**Hand-over after the customer visit: tracked robot chassis platform**

The customer runs inspection crews on building sites and in plant yards. They want a low tracked base, steered by remote control, to carry cameras, sensors or a small arm into places where people shouldn't go first. They expect to take 200 a year.

What they need:

- Payload of 25 kg on top. Their mounting plates have four M6 screws on a rectangle, 237 mm across the robot and 175 mm along it.
- No more than 650 mm long, 550 mm wide and 280 mm high without payload, and no more than 40 kg, so that two people can lift it into a van.
- At least 35 mm of clearance under the body, between the tracks.
- At least 0.6 m/s on the flat. Fully loaded, it must climb a 30 degree ramp, stay put there if power fails, and turn on the spot on tarmac.
- Gravel, mud, kerb edges and stones caught in the tracks are normal. So are damp and splashes. It won't be immersed.
- Their safety file covers a 25.2 V battery system with 570 W of continuous power. One charge should give an hour of driving on level ground.
- Overnight charging from the mains with an ordinary IEC 60320 C13 lead, without taking the battery out.
- A stop button on one end. A lost 2.4 GHz radio link must also stop it, and it must not start again by itself.
- Crews must be able to change a torn track on site with hand tools.

How it is built, and by whom, is open.

The designer's answer:

## What the ramp and the tarmac ask of each track

I size the drives at the brief's limit: 40 kg of platform plus 25 kg of payload, 65 kg. With a rolling resistance of 0.1, a 30 degree ramp needs 65 x 9.81 x (0.5 + 0.087) = 374 N. Shared by two sprockets of 90 mm pitch radius, that is 16.8 N m each.

Turning on the spot drags the tracks sideways. With 370 mm on the ground and 373 mm between track centres, each sprocket needs 14.2 N m at a friction of 1.0, and 19.9 N m at 1.4; rolling resistance adds 2.9 N m.

The roughest case is a stone under a free span of track. I allow 1200 N on a sprocket for both runs together. At 30 A, a track that jams while running would load its drive with 47 N m. A current limit takes the motor's part down to 28 N m, but the rotor's momentum comes on top, so I size shaft and torque arm for 47 N m.

## Fitting two drives on one axis

Both sprockets sit at the same end, so their drives share one axis across the hull. In-line gearmotors are the obvious choice. But motor, brake and encoder are 173 mm long before any gearbox. Even at the full 550 mm width, tracks and side plates leave about 161 mm a side. Right-angle worm gearmotors lie along the walls instead, in a hull 260 mm wide inside.

Each has a 24 V, 200 W brushed motor and a 40:1 reducer. Rated torque is 0.64 x 40 x 0.66 = 17 N m. From rest, where a worm is less efficient, 30 A gives 30 x 0.058 x 40 x 0.39 = 27 N m. The first only just matches the ramp's 16.8 N m at 65 kg; the second, available for three seconds at a time, covers a turn on grippy ground. At 75 rpm the track runs at 0.71 m/s.

A turning worm can't be trusted to lock. On the ramp, gravity puts about 14.3 / 40 x 0.48 = 0.17 N m on the rotor, so each motor has a spring-applied brake of 0.5 N m.

## A sprocket that hangs from the hull

An outer bearing in the side plate would shorten the lever. It would also have to line up through a thin plate on posts, and come apart for every track change. I let the sprocket overhang and pay for it at the wall.

The shaft runs in two 6004 bearings, 32 mm between centres, with the track 30.5 mm outside the outer one. From the track alone, that bearing sees 1200 x 62.5 / 32 = 2340 N. The C45 shaft is 18 mm under the hub. Counting only the 14.5 mm round left below the keyway, 1200 N and 47 N m together give about 160 MPa, where normalised C45 yields at about 305 MPa; fatigue at the keyway has yet to be worked out.

The aluminium housing goes through the 2 mm wall and a welded 3 mm motor plate. Bolting the reducer there too would put four bearings on one shaft. So the gearmotor rides on the shaft, and a torque arm takes its reaction to a rubber bush about 94 mm above the axis: 47 / 0.0935 = 500 N.

## Keeping lugs in step and dirt out

Friction drive would slip in mud, so the track has 60 inner lugs at 21.75 mm pitch, on an aramid cord. They mesh with a 26-tooth acetal sprocket. Two spoked nylon rims carry the belt; their 13 spokes stand behind teeth, so every gap is open sideways and lugs can press dirt out.

The idler has two smooth nylon halves with aluminium covers over their pockets. The wheels' screws clamp only metal, through inserts and sleeves that stand proud of the plastic, so creep can't loosen them. One grooved aluminium road wheel a side carries the middle of the track. Balanced on a kerb it takes 290 N, half the weight of an estimated 59 kg with payload.

## Tension by screw

A spring tensioner would absorb stones, but needs room for the spring and a carriage that slides under load. I use an M8 draw screw, reached from the end panel. It moves the idler axle 24.6 mm in and 25.3 mm out; an M10 bolt then clamps it between wall and side plate. Stones therefore load the structure directly.

## Sheet, mouldings and turned parts

At 200 a year the hull and deck are laser-cut and bent, and the flat side plates only cut: no tooling, and tabs locate the hull's welds. Walls and motor plates are S355; the pan is DC01. Deck and side plates are 5052 aluminium to save mass. The payload's screws go through the deck into weld nuts under the wall flanges, so the thin deck isn't their anchor.

Wheel halves and rims come to 800 each a year. They are injection-moulded in glass-filled nylon, with draft and walls of 2 to about 4 mm. The sprocket is milled. Shafts, hubs, spacers and posts are turned. Tracks are moulded in rubber round a bought cord.

## Power, stopping and cables

At their rating, both motors and brakes draw 570 W, about 23 A. Both motors at peak draw 60 A for three seconds. The battery is 25.2 V and 10 Ah, rated 80 A, and sits at the idler end to balance the motors.

Main switch, stop button and a charger contact lie in series with a self-holding stop relay. Opening any of them, or losing the radio, drops the main relay and lets the brakes grip, until the operator arms it again. The main switch carries no motor current. Steel blocks radio, so there is an antenna at each end.

Power, motor and control leads have keyed plugs of different sizes. If the battery's and the driver's plugs on the control board were alike, swapped ones would feed the driver past the open relay. So the battery's are XT90, and the driver's is a Powerpole pair for 45 A, above the 40 A fuse. The two encoders' plugs are alike, on the board and at the motors, so at the first command the controller turns one motor at a time, and refuses to drive if the wrong encoder answers. All cables stay inside the hull, and none crosses a moving joint.

## Building it and changing a track

The hull is welded and coated first. Posts go on, gearmotors are lowered in, and the shafts with their housings are pushed in from outside. Inner rims, sprockets and idlers follow, then tracks, outer rims and halves, road wheels and side plates. Most of the electrics go in from above, and the deck closes it.

For a track change, the idler is slackened; then the side plate, road wheel, outer rim and outer idler half come off with sockets and hex keys. The belt then slides off sideways.

## Check against the brief

- **Payload, 25 kg on 237 x 175 mm:** pattern met; strength to be tested.
- **Size:** met. It is 487 mm wide over the bolts and 245 mm high over the deck screws. Length is 569 mm, or about 595 mm with the idler fully out.
- **Mass, 40 kg:** to be tested. The estimate is 30 kg; adding up the sub-assemblies gives about 34 kg, before the thicker sheet that the hull needs.
- **Clearance:** met, 40 mm under the hull. The side plates, outside the tracks, hang to 17.5 mm.
- **Speed:** met at the motor's rating, 0.71 m/s.
- **Ramp and turning:** the turn's torque is met on paper, 27 against 22.8 N m, and to be tested. The ramp's isn't shown: 17 against 16.8 N m at 65 kg is almost no margin, on an assumed rolling resistance and reducer efficiency. Both must be measured; if the torque falls short, the motors need a higher continuous rating.
- **Holding on the ramp:** met on paper, 0.5 against 0.17 N m.
- **25.2 V and 570 W:** voltage met; continuous power met on paper, by a limit in the controller. Motors and brakes take the whole 570 W at their rating, and the control circuits would come on top. Brakes and control circuits need up to 36 W, so the controller holds the driver's continuous draw to 570 - 36 = 534 W, where the motors' rating would take 554 W. That costs about 5% of the speed on the ramp, but no torque. Short peaks still go well above 570 W.
- **An hour's driving:** to be tested. The pack holds 252 Wh.
- **Overnight charging:** met; 10 Ah at 2 A takes a little over five hours.
- **Stop and radio loss:** provided, to be tested. A flush button would take a fingertip and not a slap, so this one has a latching 40 mm mushroom head that stands 25 mm proud of the end panel. Seen from the side, the head lies within the tracks' outline, out of a kerb's way.
- **Track change:** met with hand tools; the time is to be tested.
- **Kerbs, stones, mud and splashes:** stones missed on paper, see below; the rest to be tested. Seams are sealed and the floor drains, but the hull isn't watertight, and the mains inlet still needs a sealing lid.
- **200 a year:** the processes suit it.

The main doubt is the hull wall at its bend relief above the drive. I estimate that it becomes questionable from about 750 N, and the motor plate from about 1030 N. Both lie below my 1200 N case, so both need thicker sheet, worked out for that load and paid for in mass, and then a hull must be loaded before release. A jammed track's 47 N m would also exceed the reducer's 34 N m rating, and stones make jams normal. A turning track reaches that rating at 30 x 34 / 47 = 21.7 A, so the current limit falls from 30 A at rest to 18 A as the track gathers speed. That still gives 47 x 18 / 30 = 28 N m, against 22.8 N m for a turn on grippy ground; the rotor's momentum on top must be worked out and tested. If the total passes 34 N m, the drive needs a slip clutch or a stronger reducer.

Not yet in the model that follows, and holding up its release, are that stiffer hull at the drives and the inlet's lid.

The footprints of relay and power sockets, and the relay's coil range, must be checked against the data sheets of the parts ordered.

design.py (build123d, millimetres) builds the pieces and their assembly, and ends with product, the parts list, where each made piece names the folder of its shop programs. Its other words: bodies: what moves as one, the first standing still; joins: how the copies of a body hold; joints: a tree, each at 0 in the pose drawn; stops: copies that meet at the end of a range; couples: gears, screws, belts and cables; rolls: how it runs on the floor; cables: drawn only; order: each copy with the way it comes from, and how far; show: about six seconds of the product at work; along: threaded on before the wire is fixed; bends: pressed aside as the other moves; carries: the load of its use; yearly: how many are made in a year; spec: the ratings, loads, sizes and flows of such a product; drives: what moves each axis; tools: tool points with their payload. Part 1 of 3:

FILE: design.py
"""Tracked robot chassis: x across the hull, y toward the drive end, z up."""

import math

from build123d import *


SIDES = {1: "right", -1: "left"}

# Sheet and threads
SHEET, BEND_R, WALL_BEND_R, RELIEF = 2, 2, 3, 2
HEAVY, HEAVY_BEND_R = 3, 6  # the sheet of motor plates and torque arms
BEND_OUT, WALL_BEND_OUT, HEAVY_BEND_OUT = BEND_R + SHEET, WALL_BEND_R + SHEET, HEAVY_BEND_R + HEAVY
PITCH = {3: 0.5, 4: 0.7, 6: 1, 8: 1.25, 10: 1.5}
TAP_DRILL = {6: 5, 8: 6.8, 10: 8.5}
CLEAR = {3: 3.4, 4: 4.5, 6: 6.6, 8: 9, 10: 11}
DRILL_POINT, LEAD_IN = 140, 0.5
M6_SPRING, M6_WIDE, M8_SPRING, M8_PLAIN, M8_WIDE = (9.9, 1.6), (18, 1.6), (14.8, 2), (16, 1.6), (24, 2)  # captive washers: diameter, thickness
SLIP_PLAY, TURNED_PLAY, MOULDED_PLAY = 0.02, 0.05, 0.3  # taken off the shaft

# Track: 30 rows of three blocks outside, one row of drive lugs inside
TRACK_X, TRACK_W, BELT, PITCH_R = 186.5, 75, 5, 90
BLOCK_W, BLOCK_ROOT, BLOCK_TOP, BLOCK_H, BLOCK_EDGE = 20, 22, 19, 7, 1
DIMPLE_D, DIMPLE_DEPTH, TREAD_PHASE = 4, 0.8, 7
LUGS, LUG_PITCH, LUG_L, LUG_W, LUG_H, LUG_FLANK, LUG_SIDE = 60, 21.75, 13, 21, 8, 22, 17
TEETH, CORD_W, CORD_T, CORD_PINS, CORD_PIN_D = 26, 69, 1, 6, 2
WHEEL_R = PITCH_R - BELT / 2
WHEELBASE = (LUGS - TEETH) / 2 * LUG_PITCH

# Axes
AXLE_Z, DRIVE_Y = PITCH_R + BELT / 2 + BLOCK_H, 183
IDLER_Y = DRIVE_Y - WHEELBASE
ROAD_DROP = 36
ROAD_Z, ROAD_R = AXLE_Z - ROAD_DROP, WHEEL_R - ROAD_DROP
POSTS = [(y, z) for y in (-72.5, 72.5) for z in (55, -33)]  # along the hull, and above the axles

# Hull
HULL_X, HULL_Y, FLOOR_Z, HULL_TOP, BEVEL = 132, 245, 40, 235, 10
FLANGE = 26
WALL_X, HULL_H = HULL_X - SHEET, HULL_TOP - FLOOR_Z
WALL_FLANGE_Y = HULL_Y - FLANGE - 1
NUT_SEAT, M4_SEAT, M3_SEAT, STUD_SEAT = 8, 7.1, 4.2, 4  # holes for weld nuts and self-clinching parts
TAB_L, TAB_Y, TAB_Z, LASER_PLAY = 20, 150, 210, 0.2  # the pan's tabs, which locate the walls for welding
DRAIN_D, DRAINS = 6, (224, 444)

# End panel: IEC 60320 C14 inlet, 22 mm button hole, switch window, draw screws
INLET_X, INLET_Z, INLET_W, INLET_H, INLET_CORNER, INLET_SCREWS = -82, 177.5, 27.5, 19.5, 5, 40
BUTTON_Z, BUTTON_HOLE, BUTTON_HEAD, BUTTON_DEPTH, BUTTON_ACCESS = 128, 22.5, 40, 46, 36  # the last is the bracket's opening, for the button's nut
WINDOW_X, WINDOW_Z, WINDOW_W, WINDOW_H = 67, 179, 53, 28
DRAW_X = 119
PANEL_Y = SHEET - HULL_Y
BRACKET_X, BRACKET_Z, BRACKET_STEP, BRACKET_FOOT = (-25, 100), (102, 202), 10, 20  # too shallow for a finger to pass
BUTTON_THREAD, ROCKER_X, ROCKER_W, ROCKER_H, PANEL_PLAY = 22, 72, 28, 22, 0.5
ANTENNA_X, ANTENNA_W, ANTENNA_H, COAX_HOLE = 47.5, 12, 26, 4
PUCK_Z, PUCK_D, PUCK_H, PUCK_THREAD, PUCK_THREAD_L = 150, 36, 12, 12, 10  # the second antenna, on the other end panel
EARTH_X, EARTH_Z, TAG_T, TAG_L = -12, 185, 0.8, 14  # high on the bracket, where it stays dry
CLINCH_H, INLET_FLANGE, INLET_BACK = 1.5, 3, 26
BRACKET_Y, INLET_Y = PANEL_Y + BRACKET_STEP, PANEL_Y + CLINCH_H

# Deck
DECK_X, DECK_Y, SLOPE_L, SLOPE, LIP, MITRE_GAP = 225, 254, 40, 40, 18, 0.3
DECK_SCREW_X, DECK_SCREW_Y, PAYLOAD_X, PAYLOAD_Y, PAYLOAD_HOLE = 85, 232, 118.5, 87.5, 7
DECK_FLOAT = 2  # the screws' heads cover slots, which take up the scatter of the pan's six bends
SETBACK = BEND_OUT * math.tan(math.radians(SLOPE / 2))
DECK_FLAT_Y, SLOPE_FLAT = DECK_Y - SETBACK, SLOPE_L - SETBACK - BEND_OUT
MITRE = (LIP - BEND_OUT) * math.tan(math.radians(SLOPE / 2))

# Side plate
PLATE_X, PLATE_T, PLATE_L, PLATE_H, ACCESS_D = 230, 3, 534, 164, 35
SLOT_Y, SLOT_L, SLOT_W = -181, 79, 17.5
CHEVRON_TIPS, CHEVRON_RUN, CHEVRON_RISE, CHEVRON_W = (-61, 95), 52, 53, 13
SPAN = PLATE_X - HULL_X
POST_D, POST_FOOT_D, POST_FOOT_T, THREAD_L = 16, 32, 5, 20
POST_FLATS, ROAD_AXLE_FLATS, FLATS_L = 14, 15, 8  # hexagons for a socket

# Bearings, two to each wheel, sealed and with C3 clearance: 6003-2RS in idlers and road wheels, 6004-2RS on the drive shafts
BORE, BEARING_D, BEARING_W, RING_D, LAND_D, SHOULDER_D = 17, 35, 10, 22.8, 31, 22
DRIVE_BORE, DRIVE_BEARING_D, DRIVE_BEARING_W, DRIVE_RING_D, DRIVE_LAND_D, COLLAR_D = 20, 42, 12, 27, 37, 26
BEARING_GAP, END_FLOAT, SPACER_FLOAT = 20, 0.2, 0.6  # the land is shorter than the spacer, so no clamp loads the balls
AXLE_D, SEAT_D = BORE - SLIP_PLAY, BEARING_D - 0.02  # only the ring that turns is pressed: f6 axles in N7 seats,
JOURNAL_D, DRIVE_SEAT_D = DRIVE_BORE + 0.01, DRIVE_BEARING_D + 0.01  # and k6 shafts in H7 seats
PAIR, DRIVE_PAIR = BEARING_GAP + 2 * BEARING_W, BEARING_GAP + 2 * DRIVE_BEARING_W
SPACER_PLAY, SPACER_D, SPACER_NOSE, CUP_FLOOR = 0.2, 28, 3, 5
SPACER_BORE = BORE + SPACER_PLAY
INNER_SPACER_L, OUTER_SPACER_L = TRACK_X - PAIR / 2 - HULL_X, PLATE_X - TRACK_X - PAIR / 2

# Wheels
HALF_W, GROOVE_W = 26, 22
RIM_T, DISH_R, RIBS, RIB_T, DRAFT = 3, 52, 12, 2, 0.7
COVER_R, COVER_T = WHEEL_R - RIM_T / 2, 1.5
SPOKES, SPOKE_T, SPOKED_RIM_T = TEETH // 2, 2.5, 4  # of the sprocket's rims
PILOT_D, HUB_D, HUB_FLANGE, WHEEL_PCD, WHEEL_SCREWS = 48, 86, 8.5, 70, 4
DOWEL_D, DOWEL_L, DOWEL_WALL, DOWEL_TIGHT, DOWEL_HOLE = 5, 40, 1, 0.05, 5.8  # a spring pin clocks each wheel on its hub
SLEEVE_D, INSERT_L, INSERT_WAIST, PROUD, TIGHT_IN_PLASTIC = 12, 4, (10, 1.5), 0.2, 0.1  # inserts and sleeves stand proud of their plastic
WEB, WEB_OUT, SPROCKET_W = INSERT_L - PROUD, GROOVE_W / 2 + INSERT_L, GROOVE_W - 2 * PROUD
TOOTH_PLAY, TOOTH_TIP_R, TOOTH_ROOT_R, TOOTH_FLANK_R, TOOTH_CORNER = 0.4, WHEEL_R - 0.5, 72, 8, 1
WINDOWS, WINDOWS_PCD, WINDOWS_D = 12, 110, 20  # lightening holes in the sprocket
ROAD_HUB_D, ROAD_DISH_D = 50, 93

# Axles and tensioner
CLAMP_WASHER_D, CLAMP_WASHER_T = 28, 4
HEAD_D, HEAD_L, CLAMP_THREAD_L = 30, 2 * (WALL_X - DRAW_X), 20
TONGUE_W, TONGUE_H, SLIDE_TONGUE_X, SLIDE_TONGUE_L = 17.2, 1.6, 28, 20
WALL_SLOT_TAIL, WALL_SLOT_NOSE, WALL_SLOT_CORNER = 40.5, 64, 3  # the ends count from the idler's axis
DRAW_L, CLIP_GROOVE, CLIP_D, CLIP_T, CLIP_FIT, CLIP_PLAY = 100, 6, 12, 0.7, 0.05, 0.5  # retaining ring DIN 6799 behind the end panel
SLIDE_TAIL, SLIDE_NOSE, SLIDE_W, SLIDE_T, SLIDE_CORNER = 56, 100, 30, 8, 4
IDLER_AXLE_L, ROAD_AXLE_L = PLATE_X + PLATE_T - 1 - WALL_X, SPAN - CUP_FLOOR - 0.6  # short, so that the bolts clamp the bearings

# Drive: reducer size 040 has a 60 spigot, four M6 on a 75 circle, and an 18 bore with a 6 mm key (DIN 6885);
# its input flange is that of an 80 mm motor frame, with a 70 spigot and four M6 on a 90 circle
GEAR_X, GEAR_W, GEAR_TOP, GEAR_THREAD_L, GEAR_FLANGE_T = 76, 100, 71.5, 11, 10
GEAR_FACE, GEAR_SPIGOT, GEAR_END, GEAR_PCD, GEAR_BORE, WORM_RISE, RATIO = 36.5, 60, 39, 75, 18, 40, 40
MOTOR_D, MOTOR_FROM, MOTOR_TO, BRAKE_D, BRAKE_L, ENCODER_L = 76, 70, 195, 47, 30, 18
MOTOR_FLANGE, MOTOR_FLANGE_T, MOTOR_PCD, MOTOR_SPIGOT, MOTOR_SHAFT = 80, 6, 90, 70, 11
HOUSING_X, HOUSING_D, FLANGE_D, FLANGE_T, HOUSING_PCD, HOUSING_CLOCK = 118, 52, 86, 8, 70, Rot(0, 0, 45)
HUB_BORE, HUB_BOSS, KEY_W, KEY_L, KEY_SUNK, KEYWAY = 18, 1, 6, 32, 3.5, 2.8
KEY_SEAT_W = KEY_W - 0.03  # P9
END_WASHER_D, END_WASHER_T, END_THREAD_L = 28, 4, 12
SHAFT_GROOVE, SHAFT_CLIP_D, SHAFT_CLIP_T, SHAFT_TIP = 12, 23, 1.3, 3  # retaining ring DIN 6799 behind the reducer
COLLAR_T, SHAFT_CLIP_X = HOUSING_X - GEAR_X - GEAR_END, GEAR_X - GEAR_END - END_FLOAT - SHAFT_CLIP_T
GEAR_SEAT_L = GEAR_X + GEAR_END - SHAFT_CLIP_X + SHAFT_TIP
ARM_D, ARM_W, ARM_TOP, ARM_END, BUSH_X = 90, 40, 85, 20, 88  # the torque arm
BUSH_BORE, BUSH_CORE, BUSH_D, BUSH_L, BUSH_NECK, BUSH_COLLAR, BUSH_TIGHT = 10, 14, 22, 18, 2, (26, 1), 0.05
EYE_D, EYE_SPIGOT, EYE_L = 30, 27, BUSH_L - 2 * BUSH_NECK - BUSH_COLLAR[1]
ARM_X, BRAKE_TO = GEAR_X + GEAR_FACE, MOTOR_TO + BRAKE_L
MOTOR_PLATE_X, MOTOR_PLATE_TOP, WELD_GAP = WALL_X - HEAVY, ARM_TOP + 10, 0.3
EYE_SHOULDER = MOTOR_PLATE_TOP - ARM_TOP - BUSH_NECK
FLANGE_FACE = HULL_X - HOUSING_X - DRIVE_PAIR / 2  # from the housing's middle
HUB_X = HOUSING_X + DRIVE_PAIR
HUB_L = HUB_BOSS + HUB_FLANGE + 2 * WEB_OUT
SHAFT_END = DRIVE_PAIR + HUB_L - 1
KEYS = [(GEAR_BORE, -COLLAR_T - GEAR_END), (HUB_BORE, DRIVE_PAIR + 2 + KEY_L / 2)]  # seat diameter, and place along the shaft
SPROCKET_TURN = -math.degrees((TREAD_PHASE + TOOTH_PLAY - WHEELBASE / 2) % LUG_PITCH / PITCH_R)

# Battery and electrics
FLOOR_TOP = FLOOR_Z + SHEET
BATTERY_Y, BATTERY_L, BATTERY_W, BATTERY_H, PAD_T, PAD_SQUEEZE = -140, 150, 80, 72, 12, 4
BATTERY_Z = FLOOR_TOP + PAD_T - PAD_SQUEEZE
BATTERY_TOP = BATTERY_Z + BATTERY_H
BATTERY_PORT = (50, 27)
PAD_L, PAD_W, PAD_CORNER = BATTERY_L - 10, BATTERY_W - 10, 5
STRAP_W, STRAP_FOOT, STRAP_TAB, STRAP_PLAY, STUD_X = 30, 24, 18, 0.5, 91
STRAP_INSIDE = (BATTERY_L / 2 + STRAP_PLAY, BATTERY_W / 2 + STRAP_PLAY, BATTERY_TOP - FLOOR_TOP)
TRAY_Y, TRAY_L, TRAY_W, TRAY_RISE, BOARD_RISE = -40, 208, 112, 10, 8
TRAY_SCREWS = [(side * x, y) for x, y in ((97, -89), (28, 10)) for side in SIDES]  # all clear of the motors
BOARD_X, BOARD_Y, BOARD_L, BOARD_W, BOARD_T, BOARD_CORNER = -25, -44, 130, 96, 1.6, 3
BOARD_POSTS = [(x, end * y) for x, y in ((60, 43), (-60, 43), (-18, 27)) for end in SIDES]  # at the corners, and beside the sockets
DRIVER_Y, DRIVER_L, DRIVER_W, DRIVER_SCREWS, TERMINAL_PITCH = 58, 66, 80, (58, 72), 8
RECEIVER_X, RECEIVER_Y, RECEIVER_L, RECEIVER_H, RECEIVER_PORT_Y = 70, -60, 40, 13, -14
CHARGER_X, CHARGER_Y, CHARGER_L, CHARGER_W, CHARGER_H, CHARGER_HOLES, EAR_T = -10, -211, 100, 50, 30, 112, 2
SADDLE_BASE, SADDLE_T, SADDLE_ROOM = 18, 2, 12
STUDS = [(side * STUD_X, BATTERY_Y) for side in SIDES]
CHARGER_EARS = [(CHARGER_X + side * CHARGER_HOLES / 2, CHARGER_Y) for side in SIDES]
TRAY_Z = FLOOR_Z + TRAY_RISE
BOARD_Z = TRAY_Z + BOARD_RISE  # board, driver and charger stand this high, out of the wet
BOARD_TOP = BOARD_Z + BOARD_T

# Plugs: each kind of lead has a size of its own, and no 5 V plug goes into a socket with the battery's voltage
XH, VH = (2.5, 4.2, 7, 5, 3), (3.96, 6, 10, 7, 6)  # JST: pitch, width, socket's height, plug's nose and grip
PLUGS = {"Stop": (2, XH), "Switch": (3, XH), "Signal": (4, XH), "Radio": (5, XH), "Encoder": (6, XH), "Brake": (2, VH), "Charger": (4, VH)}  # ways
POWER_SOCKETS = {"J1": ("Power", 44, -37), "J2": ("Driver", 44, 37)}  # battery in, driver out: unlike, so that they can't be swapped
FUSE_AT, FUSE_STUDS, FUSE_PINS, FUSE_PIN_HOLE = (25.5, -22), 30, 4.435, 1.85  # a MIDI fuse on two solder-in M5 studs of nine pins each
RELAY_AT = (23, 15.5)
RELAY_PINS = {"14": (0, -8.4, 1.6, 10), "13": (0, 9.5, 10, 1.6), "A1": (-8.4, 0, 1.2, 2.4), "A2": (8.4, 0, 1.2, 2.4)}  # x, y and the slot's sizes
SOCKET_COLUMN, SOCKET_ROW = -4, -41  # both lie clear of the motors
SIGNAL_SOCKETS = {"J3": ("Stop", -32, SOCKET_ROW), "J4": ("Encoder", SOCKET_COLUMN, -7), "J5": ("Encoder", SOCKET_COLUMN, -18),
                  "J6": ("Radio", SOCKET_COLUMN, -29), "J7": ("Signal", SOCKET_COLUMN, 41), "J8": ("Switch", 4, SOCKET_ROW),
                  "J9": ("Charger", -15, SOCKET_ROW), "J10": ("Brake", SOCKET_COLUMN, 12), "J11": ("Brake", SOCKET_COLUMN, 26)}
XT = {"Power": (11, 19, 8.6, 10), "Driver": (7.9, 15.8, 7.9, 10), "Motor": (7.2, 14, 6.4, 8)}  # XT90, a Powerpole pair and XT60: pitch, the nose's length and width, height of nose and of grip
POWER_SOCKET_H, POWER_PIN_HOLE = 20, 5.5
PLUG_TIGHT, PLUG_WALL = 0.02, 0.8
MOTOR_PORT_Y, MOTOR_PORT_Z, BRAKE_PORT_Z, ENCODER_PORT_Z = 9 - MOTOR_TO, MOTOR_D / 2 + 10, 32, 29

UP = (Align.CENTER, Align.CENTER, Align.MIN)
DOWN = (Align.CENTER, Align.CENTER, Align.MAX)
FLIP, DOWEL = Rot(180, 0, 0), Pos(WHEEL_PCD / 2, 0)


# ---------------------------------------------------------------- sketches and places

def outline(*corners, plane=Plane.XY):
    """A polygon through corners (x, y), or (x, y, radius) where it is rounded."""
    with BuildSketch(plane) as shape:
        Polygon(*[corner[:2] for corner in corners], align=None)
        for x, y, radius in [corner for corner in corners if len(corner) == 3]:
            fillet(shape.vertices().sort_by_distance((x, y, 0))[0], radius)
    return shape.sketch


def bent(*corners, plane, sheet=SHEET):
    """Section of a bent sheet that lies to the left of a line of corners; a third number is an inside radius."""
    points = [Vector(corner[:2]) for corner in corners]
    lefts = [Vector(0, 0, 1).cross(b - a).normalized() for a, b in zip(points, points[1:])]
    near, far = [], []
    for corner, point, a, b in zip(corners, points, lefts[:1] + lefts, lefts + lefts[-1:]):
        other, turn = point + (a + b) * (sheet / (1 + a.dot(b))), a.cross(b).Z
        inside = corner[2] if len(corner) == 3 else BEND_R
        radii = [(inside + sheet,), (inside,)][::1 if turn > 0 else -1] if abs(turn) > 1e-6 else [(), ()]
        near.append((point.X, point.Y, *radii[0]))
        far.append((other.X, other.Y, *radii[1]))
    return outline(*near, *far[::-1], plane=plane)


def stepped(*steps):
    """Half section of a round piece or a bore: (diameter, from, to) along z."""
    with BuildSketch(Plane.XZ) as section:
        for diameter, start, end in steps:
            with Locations((0, min(start, end))):
                Rectangle(diameter / 2, abs(end - start), align=Align.MIN)
    return section.sketch


def tapped(size, length, mouth, way):
    """Half section of a blind tapped hole that starts at z = mouth and runs up (way 1) or down (-1)."""
    core, drilled = TAP_DRILL[size] / 2, length + 3 * PITCH[size]
    tip = drilled + core / math.tan(math.radians(DRILL_POINT / 2))
    corners = [(0, 0), (size / 2, 0), (size / 2, length), (core, length), (core, drilled), (0, tip)]
    return outline(*[(r, mouth + way * depth) for r, depth in corners], plane=Plane.XZ)


def rims(piece, *circles):
    """The circular edges about z with these (diameter, z)."""
    return [edge for edge in piece.edges().filter_by(GeomType.CIRCLE) for diameter, z in circles
            if abs(edge.radius - diameter / 2) < 1e-4 and (edge.arc_center - Vector(0, 0, z)).length < 1e-4]


def bolt_circle(diameter):
    return PolarLocations(diameter / 2, WHEEL_SCREWS, start_angle=45)


def hexagon_waste(flats, top):
    """What is milled off a round end at z = top to leave a hexagon."""
    with BuildSketch(Plane.XY.offset(top - FLATS_L)) as waste:
        Circle(flats)
        RegularPolygon(flats / 2, 6, major_radius=False, mode=Mode.SUBTRACT)
    return waste.sketch


def inlet_outline(play=0):
    """IEC 60320 C14 panel opening, less a play."""
    x, y = INLET_W / 2 - play, INLET_H / 2 - play
    return outline((-x, -y), (x, -y), (x, y - INLET_CORNER), (x - INLET_CORNER, y), (INLET_CORNER - x, y), (-x, y - INLET_CORNER))


def on_loop(run):
    """The place on the track's pitch line this far from the top middle: x along it, z outward."""
    half = WHEELBASE / 2
    lap, run = divmod(run + half, LUGS * LUG_PITCH / 2)
    if run <= WHEELBASE:
        place = Pos(run - half, PITCH_R)
    else:
        place = Pos(half, 0) * Rot(0, 0, -math.degrees((run - WHEELBASE) / PITCH_R)) * Pos(0, PITCH_R)
    return Rot(0, 0, 180 * lap) * place * Rot(-90, 0, 0)


def outward(side, x, y, z):
    """A place x from the middle on that side, with its z axis pointing outward and its y axis up."""
    return Location(Plane((side * x, y, z), x_dir=(0, side, 0), z_dir=(side, 0, 0)))


def inward(side, x, y, z):
    return outward(side, x, y, z) * Rot(0, 180, 0)


def on_drive(side, x):
    """A place on the drive axis, turned so that the sprocket's teeth lie against the lugs, as when it drives forward."""
    return outward(side, x, DRIVE_Y, AXLE_Z) * Rot(0, 0, 90 + side * SPROCKET_TURN)


def on_panel(x, y, z):
    """A place whose z axis points out of the end panel."""
    return Pos(x, y, z) * Rot(90, 0, 0)


def corners_of(x, y, pitches):
    return [(x + i * pitches[0] / 2, y + j * pitches[1] / 2) for i in (1, -1) for j in (1, -1)]


# ---------------------------------------------------------------- hull, deck and side plates

def panel_openings():
    """The end panel's openings, as x and height above the ground."""
    with BuildSketch() as openings:
        with Locations((INLET_X, INLET_Z)):
            add(inlet_outline())
            with GridLocations(INLET_SCREWS, 0, 2, 1):
                Circle(M3_SEAT / 2)
        with Locations((0, BUTTON_Z)):
            Circle(BUTTON_HOLE / 2)
        with Locations((WINDOW_X, WINDOW_Z)):
            RectangleRounded(WINDOW_W, WINDOW_H, 1)
        with Locations((DRAW_X, AXLE_Z), (-DRAW_X, AXLE_Z)):
            Circle(CLEAR[8] / 2)
    return openings.sketch


def floor_holes():
    with BuildSketch() as holes:
        with Locations(*TRAY_SCREWS, *CHARGER_EARS):
            Circle(M4_SEAT / 2)
        with Locations(*corners_of(0, DRIVER_Y, DRIVER_SCREWS)):
            Circle(M3_SEAT / 2)
        with Locations(*STUDS):
            Circle(STUD_SEAT / 2)
        with GridLocations(*DRAINS, 2, 2):
            Circle(DRAIN_D / 2)
    return holes.sketch


def make_hull_pan():
    """Floor, both end panels with a bevel at their foot, and their top flanges."""
    half = [(HULL_Y - BEVEL, 0), (HULL_Y, BEVEL), (HULL_Y, HULL_H), (HULL_Y - FLANGE, HULL_H)]
    with BuildPart() as pan:
        extrude(bent(*[(-y, *rest) for y, *rest in half[::-1]], *half, plane=Plane.YZ), WALL_X, both=True)
        with GridLocations(0, 2 * TAB_Y, 1, 2):
            Box(2 * HULL_X, TAB_L, SHEET, align=UP)
        with Locations(*[(0, end * (HULL_Y - SHEET / 2), TAB_Z - FLOOR_Z) for end in SIDES]):
            Box(2 * HULL_X, SHEET, TAB_L)
        with BuildSketch(Plane.XZ.offset(HULL_Y).shift_origin((0, -HULL_Y, -FLOOR_Z))):
            add(panel_openings())
        extrude(amount=-SHEET, mode=Mode.SUBTRACT)
        with Locations(on_panel(0, HULL_Y, PUCK_Z - FLOOR_Z)):
            Cylinder((PUCK_THREAD + PANEL_PLAY) / 2, SHEET, align=UP, mode=Mode.SUBTRACT)
        with BuildSketch(Plane.XY.offset(HULL_H)):
            with GridLocations(2 * DECK_SCREW_X, 2 * DECK_SCREW_Y, 2, 2):
                Circle(NUT_SEAT / 2)
        extrude(amount=-SHEET, mode=Mode.SUBTRACT)
        extrude(floor_holes(), SHEET, mode=Mode.SUBTRACT)
    return pan.part


def housing_holes(screw_hole):
    """For the bearing housing's pilot and its four screws."""
    with BuildSketch() as holes:
        Circle((HOUSING_D + PANEL_PLAY) / 2)
        with Locations(HOUSING_CLOCK):
            with bolt_circle(HOUSING_PCD):
                Circle(screw_hole / 2)
    return holes.sketch


def wall_face():
    """The flat face of a hull wall, about the middle of the axle line, up to the start of its top bend."""
    low, top = FLOOR_Z - AXLE_Z, HULL_TOP - AXLE_Z
    relief = top - WALL_BEND_OUT - RELIEF
    half = [(HULL_Y - BEVEL, low, BEND_OUT), (HULL_Y, low + BEVEL, BEND_OUT), (HULL_Y, top, BEND_OUT), (WALL_FLANGE_Y + RELIEF, top),
            (WALL_FLANGE_Y + RELIEF, relief, 0.9), (WALL_FLANGE_Y, relief, 0.9), (WALL_FLANGE_Y, top - WALL_BEND_OUT)]
    with BuildSketch() as face:
        add(outline(*half, *[(-y, *rest) for y, *rest in half[::-1]]))
        with Locations((TAB_Y, low), (-TAB_Y, low)):
            Rectangle(TAB_L + LASER_PLAY, 2 * SHEET, mode=Mode.SUBTRACT)
        with Locations((HULL_Y, TAB_Z - AXLE_Z), (-HULL_Y, TAB_Z - AXLE_Z)):
            Rectangle(2 * (SHEET + LASER_PLAY), TAB_L + LASER_PLAY, mode=Mode.SUBTRACT)
        with Locations((DRIVE_Y, 0)):
            add(housing_holes(CLEAR[6]), mode=Mode.SUBTRACT)
        with Locations((IDLER_Y + (WALL_SLOT_NOSE - WALL_SLOT_TAIL) / 2, 0)):
            RectangleRounded(WALL_SLOT_NOSE + WALL_SLOT_TAIL, SLOT_W, WALL_SLOT_CORNER, mode=Mode.SUBTRACT)
        with Locations(*POSTS, (0, -ROAD_DROP)):
            Circle((8 + LASER_PLAY) / 2, mode=Mode.SUBTRACT)
    return face.sketch


def make_right_wall():
    top = HULL_TOP - AXLE_Z
    with BuildPart() as wall:
        extrude(wall_face(), SHEET)
        extrude(bent((top, SHEET - FLANGE), (top, SHEET, WALL_BEND_R), (top - WALL_BEND_OUT - 1, SHEET), plane=Plane.YZ), WALL_FLANGE_Y, both=True)
        with BuildSketch(Plane.XZ.offset(-top)):
            with Locations((PAYLOAD_Y, PAYLOAD_X - WALL_X), (-PAYLOAD_Y, PAYLOAD_X - WALL_X)):
                Circle(NUT_SEAT / 2)
        extrude(amount=SHEET, mode=Mode.SUBTRACT)
    return wall.part


def make_left_wall():
    with BuildPart() as wall:
        mirror(make_right_wall(), Plane.XY)
    return wall.part


def angle_plate(face, top, reach, hole):
    """A face of heavy sheet whose upright is bent over at y = top, toward -z; the bent end has a hole that far from the face."""
    with BuildPart() as plate:
        extrude(face, HEAVY)
        extrude(bent((top, -reach - ARM_END), (top, HEAVY, HEAVY_BEND_R), (top - HEAVY_BEND_OUT - 1, HEAVY), plane=Plane.YZ, sheet=HEAVY), ARM_W / 2, both=True)
        with BuildSketch(Plane.XZ.offset(-top)):
            with Locations((0, -reach)):
                Circle(hole / 2)
        extrude(amount=HEAVY, mode=Mode.SUBTRACT)
    return plate.part


def motor_plate_face():
    """About the drive axis, up to the start of its bend; it stands on the floor, and reaches the end panel."""
    y, low, start = HULL_Y - SHEET - DRIVE_Y - WELD_GAP, FLOOR_TOP - AXLE_Z, MOTOR_PLATE_TOP - HEAVY_BEND_OUT
    half = [(y - BEVEL, low), (y, low + BEVEL), (y, FLANGE_D / 2, 10), (ARM_W / 2, start - 10, 10), (ARM_W / 2, start)]
    with BuildSketch() as face:
        add(outline(*half, *[(-y, *rest) for y, *rest in half[::-1]]))
        add(housing_holes(NUT_SEAT), mode=Mode.SUBTRACT)
    return face.sketch


def make_motor_plate():
    """Doubles the wall under the overhung sprocket, and carries the eye for the torque arm's bush in its flange."""
    return angle_plate(motor_plate_face(), MOTOR_PLATE_TOP, MOTOR_PLATE_X - BUSH_X, EYE_SPIGOT + LASER_PLAY)


def make_bush_eye():
    """Welded into the motor plate's flange and then reamed; it grips the bush's outer sleeve over its whole length."""
    with BuildPart() as eye:
        revolve(stepped((EYE_SPIGOT, 0, EYE_SHOULDER), (EYE_D, EYE_SHOULDER, EYE_L)))
        Hole(BUSH_D / 2)
        chamfer(rims(eye, (EYE_SPIGOT, 0), (BUSH_D, EYE_L)), LEAD_IN)
    return eye.part


def bracket_openings():
    with BuildSketch() as openings:
        with Locations((0, BUTTON_Z)):
            Circle(BUTTON_ACCESS / 2)
        with Locations((ROCKER_X, WINDOW_Z)):
            Rectangle(ROCKER_W, ROCKER_H)
        with Locations((ANTENNA_X, WINDOW_Z)):
            Circle(COAX_HOLE / 2)
        with Locations((EARTH_X, EARTH_Z)):
            Circle((4 + LASER_PLAY) / 2)
    return openings.sketch


def make_switch_bracket():
    """A hat section that holds the switch behind its opening, and lets the stop button's nut through; its feet lie on y = 0."""
    low, high = BRACKET_Z
    with BuildPart() as bracket:
        extrude(bent((0, high + BRACKET_FOOT), (0, high), (BRACKET_STEP, high), (BRACKET_STEP, low), (0, low), (0, low - BRACKET_FOOT),
                     plane=Plane.YZ.offset(BRACKET_X[0])), BRACKET_X[1] - BRACKET_X[0])
        with BuildSketch(Plane.XZ.offset(-BRACKET_STEP)):
            add(bracket_openings())
        extrude(amount=-SHEET, mode=Mode.SUBTRACT)
    return bracket.part


def deck_lip(start, end, mitred):
    """A side lip from y = start to end, about the axis of the slope's bend; the ends in mitred are cut back."""
    section = bent((DECK_X, BEND_OUT - LIP), (DECK_X, BEND_OUT), (DECK_X - 2 * BEND_OUT, BEND_OUT), plane=Plane.XZ.offset(-end))
    with BuildPart() as lip:
        extrude(section, end - start)
        for y in mitred:
            extrude(outline((y, 0), (y + MITRE, BEND_OUT - LIP), (y - MITRE, BEND_OUT - LIP), plane=Plane.YZ), DECK_X, mode=Mode.SUBTRACT)
    return lip.part


def deck_holes():
    with BuildSketch() as holes:
        with GridLocations(2 * DECK_SCREW_X, 2 * DECK_SCREW_Y, 2, 2):
            SlotCenterToCenter(DECK_FLOAT, CLEAR[6], rotation=90)
        with GridLocations(2 * PAYLOAD_X, 2 * PAYLOAD_Y, 2, 2):
            Circle(PAYLOAD_HOLE / 2)
    return holes.sketch


def make_deck():
    cos, sin = math.cos(math.radians(SLOPE)), math.sin(math.radians(SLOPE))
    nose = (DECK_Y + SLOPE_L * cos, SHEET - SLOPE_L * sin)
    half = [(nose[0] - LIP * sin, nose[1] - LIP * cos), nose, (DECK_Y, SHEET)]
    reach = DECK_FLAT_Y - MITRE_GAP
    with BuildPart() as deck:
        extrude(bent(*half, *[(-y, z) for y, z in half[::-1]], plane=Plane.YZ), DECK_X - BEND_OUT, both=True)
        with Locations((0, 0, -BEND_R)):
            add(deck_lip(-reach, reach, mitred=(-reach, reach)))
        with Locations(Pos(0, DECK_FLAT_Y, -BEND_R) * Rot(-SLOPE, 0, 0)):
            add(deck_lip(MITRE_GAP, SLOPE_FLAT, mitred=(MITRE_GAP,)))
        mirror(about=Plane.XZ)
        mirror(about=Plane.YZ)
        extrude(deck_holes(), SHEET, mode=Mode.SUBTRACT)
    return deck.part


def make_side_plate():
    arm = [(-CHEVRON_RUN, CHEVRON_RISE), (-CHEVRON_RUN - CHEVRON_W, CHEVRON_RISE)]
    with BuildPart() as plate:
        with BuildSketch():
            SlotOverall(PLATE_L, PLATE_H)
            with Locations((DRIVE_Y, 0)):
                Circle(ACCESS_D / 2, mode=Mode.SUBTRACT)
            with Locations((SLOT_Y, 0)):
                SlotOverall(SLOT_L, SLOT_W, mode=Mode.SUBTRACT)
            with Locations(*[(tip, 0) for tip in CHEVRON_TIPS]):
                Polygon((0, 0), *arm, (-CHEVRON_W, 0), *[(x, -y) for x, y in arm[::-1]], align=None, mode=Mode.SUBTRACT)
            with Locations(*POSTS, (0, -ROAD_DROP)):
                Circle(CLEAR[8] / 2, mode=Mode.SUBTRACT)
        extrude(amount=PLATE_T / 2, both=True)
    return plate.part


def make_post():
    """Screws on to a wall's weld screw; its foot spreads the side plate's load over the thin wall."""
    with BuildPart() as post:
        revolve(stepped((POST_FOOT_D, 0, POST_FOOT_T), (POST_D, POST_FOOT_T, SPAN)))
        chamfer(rims(post, (POST_FOOT_D, 0), (POST_FOOT_D, POST_FOOT_T), (POST_D, SPAN)), LEAD_IN)
        revolve(tapped(8, THREAD_L, 0, 1), mode=Mode.SUBTRACT)
        revolve(tapped(8, THREAD_L, SPAN, -1), mode=Mode.SUBTRACT)
        extrude(hexagon_waste(POST_FLATS, SPAN), FLATS_L, mode=Mode.SUBTRACT)
    return post.part


# ---------------------------------------------------------------- track and wheels

def loop_band(thickness):
    """A band on both sides of the pitch line."""
    with BuildSketch() as band:
        SlotCenterToCenter(WHEELBASE, 2 * PITCH_R + thickness)
        SlotCenterToCenter(WHEELBASE, 2 * PITCH_R - thickness, mode=Mode.SUBTRACT)
    return band.sketch


def make_track_cord():
    """Holds the lugs' pitch under the drive's pull."""
    with BuildPart() as cord:
        extrude(loop_band(CORD_T), CORD_W / 2, both=True)
    return cord.part


def make_track():
    with BuildPart() as block:
        with BuildSketch(Plane.XZ):
            flank = [(BLOCK_ROOT / 2, 0), (BLOCK_ROOT / 2, BELT / 2), (BLOCK_TOP / 2, BELT / 2 + BLOCK_H)]
            Polygon(*flank, *[(-x, z) for x, z in flank[::-1]], align=None)
        extrude(amount=BLOCK_W / 2, both=True)
        fillet(block.edges().group_by(Axis.Z)[-1], BLOCK_EDGE)
        with Locations((0, 0, BELT / 2 + BLOCK_H)):
            Hole(DIMPLE_D / 2, DIMPLE_DEPTH)
    with BuildPart() as lug:
        with BuildSketch(Plane.XY.offset(-BELT / 2)):
            root = Rectangle(LUG_L, LUG_W)
        with BuildSketch(Plane.XY.offset(-BELT / 2 - LUG_H)):
            Rectangle(*[size - 2 * LUG_H * math.tan(math.radians(angle)) for size, angle in ((LUG_L, LUG_FLANK), (LUG_W, LUG_SIDE))])
        loft(ruled=True)
        extrude(Pos(0, 0, -BELT / 2) * root, BELT / 2)
    with BuildPart() as track:
        extrude(loop_band(BELT), TRACK_W / 2, both=True)
        with Locations(*[on_loop(TREAD_PHASE + k * LUG_PITCH) for k in range(0, LUGS, 2)]):
            with GridLocations(0, (TRACK_W - BLOCK_W) / 2, 1, 3):
                add(block.part)
        with Locations(*[on_loop(TREAD_PHASE + k * LUG_PITCH) for k in range(LUGS)]):
            add(lug.part)
        add(make_track_cord(), mode=Mode.SUBTRACT)
        for edge in SIDES:  # pins in the mould's end rings centre the cord, and draw out with them
            with Locations(*[on_loop(k * LUG_PITCH) * Pos(0, edge * CORD_W / 2) * Rot(-90 * edge, 0, 0) for k in range(0, LUGS, LUGS // CORD_PINS)]):
                Cylinder(CORD_PIN_D / 2, (TRACK_W - CORD_W) / 2, align=UP, mode=Mode.SUBTRACT)
    return track.part


def wheel_section(floor, crown):
    """Half section of a dished wheel whose joint face lies at z = 0, and whose web begins at z = floor."""
    lean = HALF_W * math.tan(math.radians(DRAFT))
    return outline((PILOT_D / 2, 0), (WHEEL_R, 0), (WHEEL_R - lean, HALF_W, 1.5), (DISH_R + lean, HALF_W, crown), (DISH_R, floor + WEB, 1.5),
                   (PILOT_D / 2 + 0.1, floor + WEB), plane=Plane.XZ)


def between_ribs(count, rib, rim, plane=Plane.XY):
    """The room between a wheel's dish, its rim and two of its ribs."""
    with BuildSketch(plane) as sector:
        Circle(WHEEL_R - rim, arc_size=360 / count, align=None)
        Circle(DISH_R + RIM_T, mode=Mode.SUBTRACT)
        with PolarLocations(0, count):
            Rectangle(WHEEL_R, rib, align=(Align.MIN, Align.CENTER), mode=Mode.SUBTRACT)
        fillet(sector.vertices(), 1.5)
    return sector.sketch


def insert_section():
    """Half section of a wheel insert, without its bore; the plastic locks into its waist."""
    waist, width = INSERT_WAIST
    low, high = (INSERT_L - width) / 2, (INSERT_L + width) / 2
    return stepped((SLEEVE_D, 0, low), (waist, low, high), (SLEEVE_D, high, INSERT_L))


def insert_rooms(floor):
    with BuildPart() as rooms:
        with Locations((0, 0, floor)), bolt_circle(WHEEL_PCD):
            add(revolve(insert_section(), mode=Mode.PRIVATE))
    return rooms.part


def make_wheel_half():
    """Two make an idler: smooth outside, cored out between ribs from the joint face at z = 0, and rebated there for a cover."""
    with BuildPart() as pocket:
        extrude(between_ribs(RIBS, RIB_T, RIM_T), HALF_W - RIM_T, taper=DRAFT)
        fillet(pocket.edges().group_by(Axis.Z)[-1], 1)
    with BuildPart() as half:
        revolve(wheel_section(COVER_T, 3))
        with PolarLocations(0, RIBS):
            add(pocket.part, mode=Mode.SUBTRACT)
        Cylinder(COVER_R, COVER_T, align=UP, mode=Mode.SUBTRACT)
        add(insert_rooms(COVER_T), mode=Mode.SUBTRACT)
        with Locations(DOWEL):
            Hole(DOWEL_HOLE / 2)
    return half.part


def make_wheel_cover():
    """Clamped between the idler's hub and a wheel half's inserts: it guides the lugs, and keeps dirt out of the pockets."""
    with BuildPart() as cover:
        with BuildSketch():
            Circle(COVER_R - LASER_PLAY)
            Circle(PILOT_D / 2, mode=Mode.SUBTRACT)
            with bolt_circle(WHEEL_PCD):
                Circle(CLEAR[6] / 2, mode=Mode.SUBTRACT)
            with Locations(DOWEL):
                Circle(DOWEL_HOLE / 2, mode=Mode.SUBTRACT)
        extrude(amount=COVER_T)
    return cover.part


def make_sprocket_rim():
    """Two flank the sprocket and carry the belt. Their spokes stand behind teeth, so each tooth gap is open on both sides:
    the lugs press dirt out through the windows, which widen outward."""
    with BuildPart() as window:
        extrude(between_ribs(SPOKES, SPOKE_T, SPOKED_RIM_T, Plane.XY.offset(HALF_W)), -HALF_W, taper=DRAFT)
    with BuildPart() as rim:
        revolve(wheel_section(0, 1))
        with PolarLocations(0, SPOKES, start_angle=180 / TEETH):
            add(window.part, mode=Mode.SUBTRACT)
        add(insert_rooms(0), mode=Mode.SUBTRACT)
        with Locations(DOWEL):
            Hole(DOWEL_HOLE / 2)
    return rim.part


def make_drive_sleeve():
    """Pressed through the sprocket; with the rims' inserts it makes a column of metal from the screw's washer to the hub."""
    outside = SLEEVE_D + TIGHT_IN_PLASTIC
    with BuildPart() as tube:
        Cylinder(outside / 2, GROOVE_W, align=UP)
        Hole(CLEAR[6] / 2)
        chamfer(rims(tube, (outside, 0), (outside, GROOVE_W)), LEAD_IN)
    return tube.part


def tooth_gap():
    """The gap for one lug, which lies along x. Its flanks meet the seated lug near its root and then curve away,
    clear of the tip's swing in and out; the room under the tip takes dirt."""
    flank = math.radians(LUG_FLANK)
    touch = Vector(TOOTH_TIP_R, LUG_L / 2 + TOOTH_PLAY - (WHEEL_R - TOOTH_TIP_R) * math.tan(flank))
    knee = touch - Vector(math.sin(flank), 1 - math.cos(flank)) * TOOTH_FLANK_R
    heel = Vector(TOOTH_ROOT_R + knee.Y, knee.Y)
    with BuildSketch() as gap:
        with BuildLine():
            RadiusArc((TOOTH_ROOT_R, 0), heel, knee.Y)
            Line(heel, knee)
            TangentArc(knee, touch, tangent=(1, 0))
            Line(touch, (PITCH_R, 0))
            mirror(about=Plane.XZ)
        make_face()
    return gap.sketch


def sprocket_outline():
    with BuildSketch() as teeth:
        Circle(TOOTH_TIP_R)
        with PolarLocations(0, TEETH):
            add(tooth_gap(), mode=Mode.SUBTRACT)
        fillet([corner for corner in teeth.vertices() if Vector(corner).length > TOOTH_TIP_R - 0.01], TOOTH_CORNER)
    return teeth.sketch


def make_sprocket():
    with BuildPart() as sprocket:
        with BuildSketch():
            add(sprocket_outline())
            Circle(PILOT_D / 2, mode=Mode.SUBTRACT)
            with bolt_circle(WHEEL_PCD):
                Circle(SLEEVE_D / 2, mode=Mode.SUBTRACT)
            with Locations(DOWEL):
                Circle(DOWEL_HOLE / 2, mode=Mode.SUBTRACT)
            with PolarLocations(WINDOWS_PCD / 2, WINDOWS):
                Circle(WINDOWS_D / 2, mode=Mode.SUBTRACT)
        extrude(amount=SPROCKET_W / 2, both=True)
    return sprocket.part


def bearing_seats(seat=SEAT_D, land=LAND_D, pair=PAIR):
    """Half section of the bore for a pair of bearings, about their middle; the lower one locates, and the upper one floats."""
    low, high = -BEARING_GAP / 2, BEARING_GAP / 2 - END_FLOAT
    return stepped((seat, -pair / 2, low), (land, low, high), (seat, high, pair / 2))


def make_idler_hub():
    pilot = PILOT_D - MOULDED_PLAY
    with BuildPart() as hub:
        revolve(stepped((pilot, -PAIR / 2, PAIR / 2), (HUB_D, -GROOVE_W / 2, GROOVE_W / 2)))
        revolve(bearing_seats(), mode=Mode.SUBTRACT)
        for end in (1, -1):
            chamfer(rims(hub, (pilot, end * PAIR / 2), (SEAT_D, end * PAIR / 2), (HUB_D, end * GROOVE_W / 2)), LEAD_IN)
        with bolt_circle(WHEEL_PCD):
            Hole(6 / 2)
        with Locations(DOWEL):
            Hole(DOWEL_D / 2)
    return hub.part


def make_road_wheel():
    edge, groove = GROOVE_W / 2 + HALF_W, GROOVE_W / 2
    with BuildPart() as wheel:
        revolve(stepped((2 * ROAD_R, -edge, -groove), (ROAD_HUB_D, -groove, groove), (2 * ROAD_R, groove, edge)))
        revolve(stepped((ROAD_DISH_D, -edge, -PAIR / 2), (ROAD_DISH_D, PAIR / 2, edge)), mode=Mode.SUBTRACT)
        revolve(bearing_seats(), mode=Mode.SUBTRACT)
        for end in (1, -1):
            chamfer(rims(wheel, (2 * ROAD_R, end * edge), (ROAD_DISH_D, end * edge)), 2 * LEAD_IN)
            chamfer(rims(wheel, (SEAT_D, end * PAIR / 2)), LEAD_IN)
    return wheel.part


def make_idler_axle():
    """Its head lies inside the wall, and is the draw screw's nut; a tongue in the wall's slot keeps it from turning."""
    with BuildPart() as axle:
        revolve(stepped((HEAD_D, -HEAD_L, TONGUE_H), (AXLE_D, TONGUE_H, IDLER_AXLE_L)))
        chamfer(rims(axle, (HEAD_D, -HEAD_L), (HEAD_D, TONGUE_H), (AXLE_D, IDLER_AXLE_L)), LEAD_IN)
        with GridLocations(0, TONGUE_W + HEAD_D / 2, 1, 2):
            Box(HEAD_D, HEAD_D / 2, TONGUE_H, align=UP, mode=Mode.SUBTRACT)
        revolve(tapped(10, CLAMP_THREAD_L, IDLER_AXLE_L, -1), mode=Mode.SUBTRACT)
        with Locations(Plane.YZ.shift_origin((0, 0, -HEAD_L / 2))):
            Hole(8 / 2)
    return axle.part


def make_road_axle():
    with BuildPart() as axle:
        Cylinder(AXLE_D / 2, ROAD_AXLE_L, align=UP)
        chamfer(rims(axle, (AXLE_D, 0), (AXLE_D, ROAD_AXLE_L)), LEAD_IN)
        revolve(tapped(8, THREAD_L, 0, 1), mode=Mode.SUBTRACT)
        revolve(tapped(8, THREAD_L, ROAD_AXLE_L, -1), mode=Mode.SUBTRACT)
        extrude(hexagon_waste(ROAD_AXLE_FLATS, ROAD_AXLE_L), FLATS_L, mode=Mode.SUBTRACT)
    return axle.part


def spacer(length):
    """Its nose, at the far end, touches only a bearing's inner ring."""
    with BuildPart() as tube:
        revolve(stepped((SPACER_D, 0, length - SPACER_NOSE), (SHOULDER_D, length - SPACER_NOSE, length)))
        Hole(SPACER_BORE / 2)
        chamfer(rims(tube, (SPACER_D, length - SPACER_NOSE), (SPACER_BORE, length), (SPACER_BORE, 0)), LEAD_IN)
    return tube.part


def make_inner_spacer():
    """A cup that hangs on the wall's weld screw until the road axle clamps its floor."""
    with BuildPart() as cup:
        add(spacer(INNER_SPACER_L))
        Cylinder(SPACER_D / 2, CUP_FLOOR, align=UP)
        Hole((8 + SPACER_PLAY) / 2)
        chamfer(rims(cup, (8 + SPACER_PLAY, 0)), LEAD_IN)
    return cup.part


def slide_tongue():
    with BuildSketch() as tongue:
        with Locations((SLIDE_TONGUE_X, 0)):
            RectangleRounded(SLIDE_TONGUE_L, TONGUE_W, SLIDE_CORNER)
    return tongue.sketch

def make_idler_slide():
    """An inner spacer on a long shoe, which covers the wall's slot. The shoe's nose, toward x, bears the track's pull
    on the overhung axle, so that it draws square; a tongue under it runs in the slot, and keeps it level."""
    with BuildPart() as slide:
        with BuildSketch():
            with Locations(((SLIDE_NOSE - SLIDE_TAIL) / 2, 0)):
                RectangleRounded(SLIDE_NOSE + SLIDE_TAIL, SLIDE_W, SLIDE_CORNER)
        extrude(amount=SLIDE_T)
        revolve(stepped((SPACER_D, SLIDE_T, INNER_SPACER_L - SPACER_NOSE), (SHOULDER_D, INNER_SPACER_L - SPACER_NOSE, INNER_SPACER_L)))
        Hole(BORE / 2)
        chamfer(rims(slide, (BORE, 0), (BORE, INNER_SPACER_L)), LEAD_IN)
        extrude(slide_tongue(), -TONGUE_H)
        chamfer(slide.edges().group_by(Axis.Z)[0], LEAD_IN)
    return slide.part


def make_outer_spacer():
    return spacer(OUTER_SPACER_L)


def make_bearing_spacer():
    """Its body centres it in the land until the axle comes; its ends touch only the inner rings."""
    body, end = BEARING_GAP / 2 - SPACER_NOSE, BEARING_GAP / 2
    with BuildPart() as tube:
        revolve(stepped((SHOULDER_D, -end, end), (LAND_D - SPACER_FLOAT, -body, body)))
        Hole(SPACER_BORE / 2)
        for way in (1, -1):
            chamfer(rims(tube, (SPACER_BORE, way * end), (LAND_D - SPACER_FLOAT, way * body)), LEAD_IN)
    return tube.part


# ---------------------------------------------------------------- drive

def make_bearing_housing():
    body, end = HOUSING_D - TURNED_PLAY, DRIVE_PAIR / 2
    with BuildPart() as housing:
        revolve(stepped((body, -end, end), (FLANGE_D, FLANGE_FACE, FLANGE_FACE + FLANGE_T)))
        revolve(bearing_seats(DRIVE_SEAT_D, DRIVE_LAND_D, DRIVE_PAIR), mode=Mode.SUBTRACT)
        chamfer(rims(housing, (body, -end), (DRIVE_SEAT_D, -end), (FLANGE_D, FLANGE_FACE), (FLANGE_D, FLANGE_FACE + FLANGE_T),
                     (body, end), (DRIVE_SEAT_D, end)), LEAD_IN)
        with bolt_circle(HOUSING_PCD):
            Hole(CLEAR[6] / 2)
    return housing.part


def make_drive_spacer():
    """Goes on the shaft between its two bearings."""
    bore = DRIVE_BORE + SPACER_PLAY
    with BuildPart() as tube:
        Cylinder(COLLAR_D / 2, BEARING_GAP)
        Hole(bore / 2)
        chamfer(rims(tube, (bore, BEARING_GAP / 2), (bore, -BEARING_GAP / 2)), LEAD_IN)
    return tube.part


def torque_arm_face():
    """About the reducer's spigot, up to the start of its bend."""
    with BuildSketch() as face:
        Circle(ARM_D / 2)
        Rectangle(ARM_W, ARM_TOP - HEAVY_BEND_OUT, align=(Align.CENTER, Align.MIN))
        fillet(face.vertices().filter_by_position(Axis.Y, ARM_D / 4, ARM_D / 2), 10)
        Circle((GEAR_SPIGOT + LASER_PLAY) / 2, mode=Mode.SUBTRACT)
        with bolt_circle(GEAR_PCD):
            Circle(CLEAR[6] / 2, mode=Mode.SUBTRACT)
    return face.sketch


def make_torque_arm():
    """The gearmotor rides on the drive shaft, between its collar and a retaining ring; this arm takes only its torque to the bush."""
    return angle_plate(torque_arm_face(), ARM_TOP, ARM_X - BUSH_X, CLEAR[8])


def make_drive_shaft():
    """z = 0 is the collar's face, against the inner bearing."""
    gear_seat, hub_seat = GEAR_BORE - SLIP_PLAY, HUB_BORE - SLIP_PLAY
    start, shoulder = -COLLAR_T - GEAR_SEAT_L, DRIVE_PAIR - LEAD_IN
    with BuildPart() as shaft:
        revolve(stepped((gear_seat, start, -COLLAR_T), (COLLAR_D, -COLLAR_T, 0), (JOURNAL_D, 0, shoulder), (hub_seat, shoulder, SHAFT_END)))
        chamfer(rims(shaft, (gear_seat, start), (JOURNAL_D, shoulder), (hub_seat, SHAFT_END)), LEAD_IN)
        revolve(tapped(6, END_THREAD_L, SHAFT_END, -1), mode=Mode.SUBTRACT)
        with Locations((0, 0, start + SHAFT_TIP)):
            add(make_ring(SHAFT_GROOVE, COLLAR_D, SHAFT_CLIP_T + CLIP_FIT), mode=Mode.SUBTRACT)
        for seat, z in KEYS:
            with BuildSketch(Plane.YZ.offset(seat / 2 - KEY_SUNK)):
                with Locations((0, z)):
                    SlotOverall(KEY_L, KEY_SEAT_W, rotation=90)
            extrude(amount=KEY_SUNK, mode=Mode.SUBTRACT)
    return shaft.part


def keyway(bore, start, end):
    """DIN 6885 hub keyway, toward x."""
    return outline((0, -KEY_W / 2), (bore / 2 + KEYWAY, -KEY_W / 2), (bore / 2 + KEYWAY, KEY_W / 2), (0, KEY_W / 2), plane=Plane.XY.offset(start)), end - start


def make_drive_hub():
    pilot, face = PILOT_D - MOULDED_PLAY, HUB_BOSS + HUB_FLANGE
    with BuildPart() as hub:
        revolve(stepped((COLLAR_D, 0, HUB_BOSS), (HUB_D, HUB_BOSS, face), (pilot, face, HUB_L)))
        Hole(HUB_BORE / 2)
        chamfer(rims(hub, (HUB_D, HUB_BOSS), (HUB_D, face), (pilot, HUB_L), (HUB_BORE, HUB_L), (HUB_BORE, 0)), LEAD_IN)
        extrude(*keyway(HUB_BORE, 0, HUB_L), mode=Mode.SUBTRACT)
        with bolt_circle(WHEEL_PCD):
            Hole(6 / 2)
        with Locations(DOWEL):
            Hole(DOWEL_D / 2)
    return hub.part


def make_end_washer():
    with BuildPart() as washer:
        Cylinder(END_WASHER_D / 2, END_WASHER_T, align=UP)
        Hole(CLEAR[6] / 2)
        chamfer(rims(washer, (END_WASHER_D, END_WASHER_T)), LEAD_IN)
    return washer.part


# ---------------------------------------------------------------- battery holder, tray and board

def make_battery_strap():
    """A hat over the battery's length, with a tab down each long side."""
    x, y, top = STRAP_INSIDE
    with BuildPart() as strap:
        extrude(bent((-x - STRAP_FOOT, 0), (-x, 0), (-x, top), (x, top), (x, 0), (x + STRAP_FOOT, 0), plane=Plane.XZ), STRAP_W / 2, both=True)
        extrude(bent((-y, top - STRAP_TAB), (-y, top), (y, top), (y, top - STRAP_TAB), plane=Plane.YZ), STRAP_W / 2, both=True)
        with GridLocations(2 * STUD_X, 0, 2, 1):
            Hole(CLEAR[4] / 2)
    return strap.part


def make_battery_pad():
    with BuildPart() as pad:
        with BuildSketch():
            RectangleRounded(PAD_L, PAD_W, PAD_CORNER)
        extrude(amount=PAD_T)
    return pad.part


def make_tray():
    with BuildPart() as tray:
        with BuildSketch():
            RectangleRounded(TRAY_L, TRAY_W, 5)
            with Locations(*[(x, y - TRAY_Y) for x, y in TRAY_SCREWS]):
                Circle(CLEAR[4] / 2, mode=Mode.SUBTRACT)
            with Locations(*[(BOARD_X + x, BOARD_Y + y - TRAY_Y) for x, y in BOARD_POSTS]):
                Circle(M3_SEAT / 2, mode=Mode.SUBTRACT)
        extrude(amount=SHEET)
    return tray.part


def bare_board(length, width, screws):
    with BuildPart() as board:
        with BuildSketch():
            RectangleRounded(length, width, BOARD_CORNER)
            with Locations(*screws):
                Circle(3.2 / 2, mode=Mode.SUBTRACT)
        extrude(amount=BOARD_T)
    return board.part


def make_control_board():
    """Fuses, main relay with precharge, self-holding stop relay, brake output, 5 V converter and controller module."""
    with BuildPart() as board:
        add(bare_board(BOARD_L, BOARD_W, BOARD_POSTS))
        for kind, x, y in POWER_SOCKETS.values():
            with Locations((x, y)), GridLocations(XT[kind][0], 0, 2, 1):
                Hole(POWER_PIN_HOLE / 2)
        with Locations(FUSE_AT), GridLocations(0, FUSE_STUDS, 1, 2), GridLocations(FUSE_PINS, FUSE_PINS, 3, 3):
            Hole(FUSE_PIN_HOLE / 2)
        with BuildSketch():
            for x, y, *slot in RELAY_PINS.values():
                with Locations(Pos(RELAY_AT) * Pos(x, y)):
                    SlotOverall(max(slot), min(slot), rotation=90 * (slot[1] > slot[0]))
        extrude(amount=BOARD_T, mode=Mode.SUBTRACT)
        for kind, x, y in SIGNAL_SOCKETS.values():
            ways, series = PLUGS[kind]
            if series == VH:
                with Locations((x, y)), GridLocations(series[0], 0, ways, 1):
                    Hole(1.7 / 2)
    return board.part


# ---------------------------------------------------------------- bought: plugs

def power_outline(kind, wall=0.0):
    """XT90 or XT60: two cut corners key it, at its minus pole. A Powerpole pair's own key is drawn the same way."""
    _, length, width, _ = XT[kind]
    x, y = length / 2 + wall, width / 2 + wall
    return outline((-x, -y), (x - 2, -y), (x, 2 - y), (x, y - 2), (x - 2, y), (-x, y))


def power_mouth(kind, x=0, y=0, z=0):
    """The room for a plug's nose, in a socket whose mouth lies there."""
    return extrude(Pos(x, y, z) * power_outline(kind), -XT[kind][3], mode=Mode.PRIVATE)


def signal_outline(kind, wall=0.0):
    """JST XH or VH."""
    ways, (pitch, width, *_) = PLUGS[kind]
    x, y = ways * pitch / 2 + 0.5 + wall, width / 2 + wall
    return outline((-x, -y), (x, -y), (x, y), (1 - x, y), (-x, y - 1))


def signal_heights(kind):
    """Of the socket, the plug's nose and the plug's grip."""
    return PLUGS[kind][1][2:]


def signal_mouth(kind, z=0):
    """The room for a plug's nose, in a socket whose mouth lies at z."""
    return extrude(Pos(0, 0, z) * signal_outline(kind), -signal_heights(kind)[1], mode=Mode.PRIVATE)


def make_power_socket(kind):
    with BuildPart() as body:
        extrude(power_outline(kind, PLUG_WALL), POWER_SOCKET_H)
        add(power_mouth(kind, z=POWER_SOCKET_H), mode=Mode.SUBTRACT)
    return body.part


def make_power_plug(kind):
    """z = 0 is the socket's mouth."""
    with BuildPart() as body:
        extrude(power_outline(kind, PLUG_TIGHT), -XT[kind][3])
        extrude(power_outline(kind, PLUG_WALL), XT[kind][3])
    return body.part


def make_signal_socket(kind):
    height, nose, _ = signal_heights(kind)
    with BuildPart() as body:
        extrude(signal_outline(kind, PLUG_WALL), height)
        extrude(Pos(0, 0, height) * signal_outline(kind), -nose, mode=Mode.SUBTRACT)
    return body.part


def make_signal_plug(kind):
    """z = 0 is the socket's mouth."""
    _, nose, grip = signal_heights(kind)
    with BuildPart() as body:
        extrude(signal_outline(kind, PLUG_TIGHT), -nose)
        extrude(signal_outline(kind, PLUG_WALL), grip)
    return body.part


# ---------------------------------------------------------------- bought: gearmotor

WORM_AXIS = Pos(0, 0, WORM_RISE) * Rot(90, 0, 0)  # z runs from the output axis toward the motor


def motor_flange(start, thickness, holes):
    with BuildPart() as flange:
        with BuildSketch(Plane.XY.offset(start)):
            RectangleRounded(MOTOR_FLANGE, MOTOR_FLANGE, 7)
            with bolt_circle(MOTOR_PCD):
                Circle(holes / 2, mode=Mode.SUBTRACT)
        extrude(amount=thickness)
    return flange.part


def make_gear_case():
    """About the output axis, which is x."""
    neck = revolve(stepped((56, 40, MOTOR_FROM), (44, -52, -40))) + motor_flange(MOTOR_FROM - GEAR_FLANGE_T, GEAR_FLANGE_T, 6)
    worm_room = revolve(stepped((12.1, -44, 0), (20, -25.1, 25.1), (20.1, 25.1, MOTOR_FROM), (MOTOR_SPIGOT + 0.05, MOTOR_FROM - 3, MOTOR_FROM)))
    with BuildPart() as case:
        with BuildSketch(Plane.YZ):
            with Locations((0, (GEAR_TOP - GEAR_W / 2) / 2)):
                RectangleRounded(GEAR_W, GEAR_TOP + GEAR_W / 2, 10)
        extrude(amount=GEAR_FACE - 4, both=True)
        with Locations(*[(0, 0, GEAR_TOP - drop) for drop in (6, 13, 20)]):  # cooling ribs
            Box(2 * GEAR_FACE - 2, GEAR_W - 24, 2.5)
        with Locations(Plane.YZ):
            Cylinder(87 / 2, 2 * GEAR_FACE)
            Cylinder(GEAR_SPIGOT / 2 - 0.02, 2 * GEAR_END)
            Cylinder(30.1 / 2, 2 * GEAR_END, mode=Mode.SUBTRACT)
            Cylinder(63 / 2, 22.2, mode=Mode.SUBTRACT)
        with Locations(WORM_AXIS):
            add(neck)
            add(worm_room, mode=Mode.SUBTRACT)
        for side in SIDES:
            with Locations(outward(side, GEAR_FACE, 0, 0)):
                with bolt_circle(GEAR_PCD):
                    Hole(6 / 2, GEAR_THREAD_L)
    return case.part


def make_worm_wheel():
    with BuildPart() as wheel:
        revolve(stepped((30, -GEAR_END, GEAR_END), (61, -11, 11)))
        Hole(GEAR_BORE / 2)
        chamfer(rims(wheel, (GEAR_BORE, GEAR_END), (GEAR_BORE, -GEAR_END)), LEAD_IN)
        extrude(*keyway(GEAR_BORE, -GEAR_END, GEAR_END), mode=Mode.SUBTRACT)
    return wheel.part
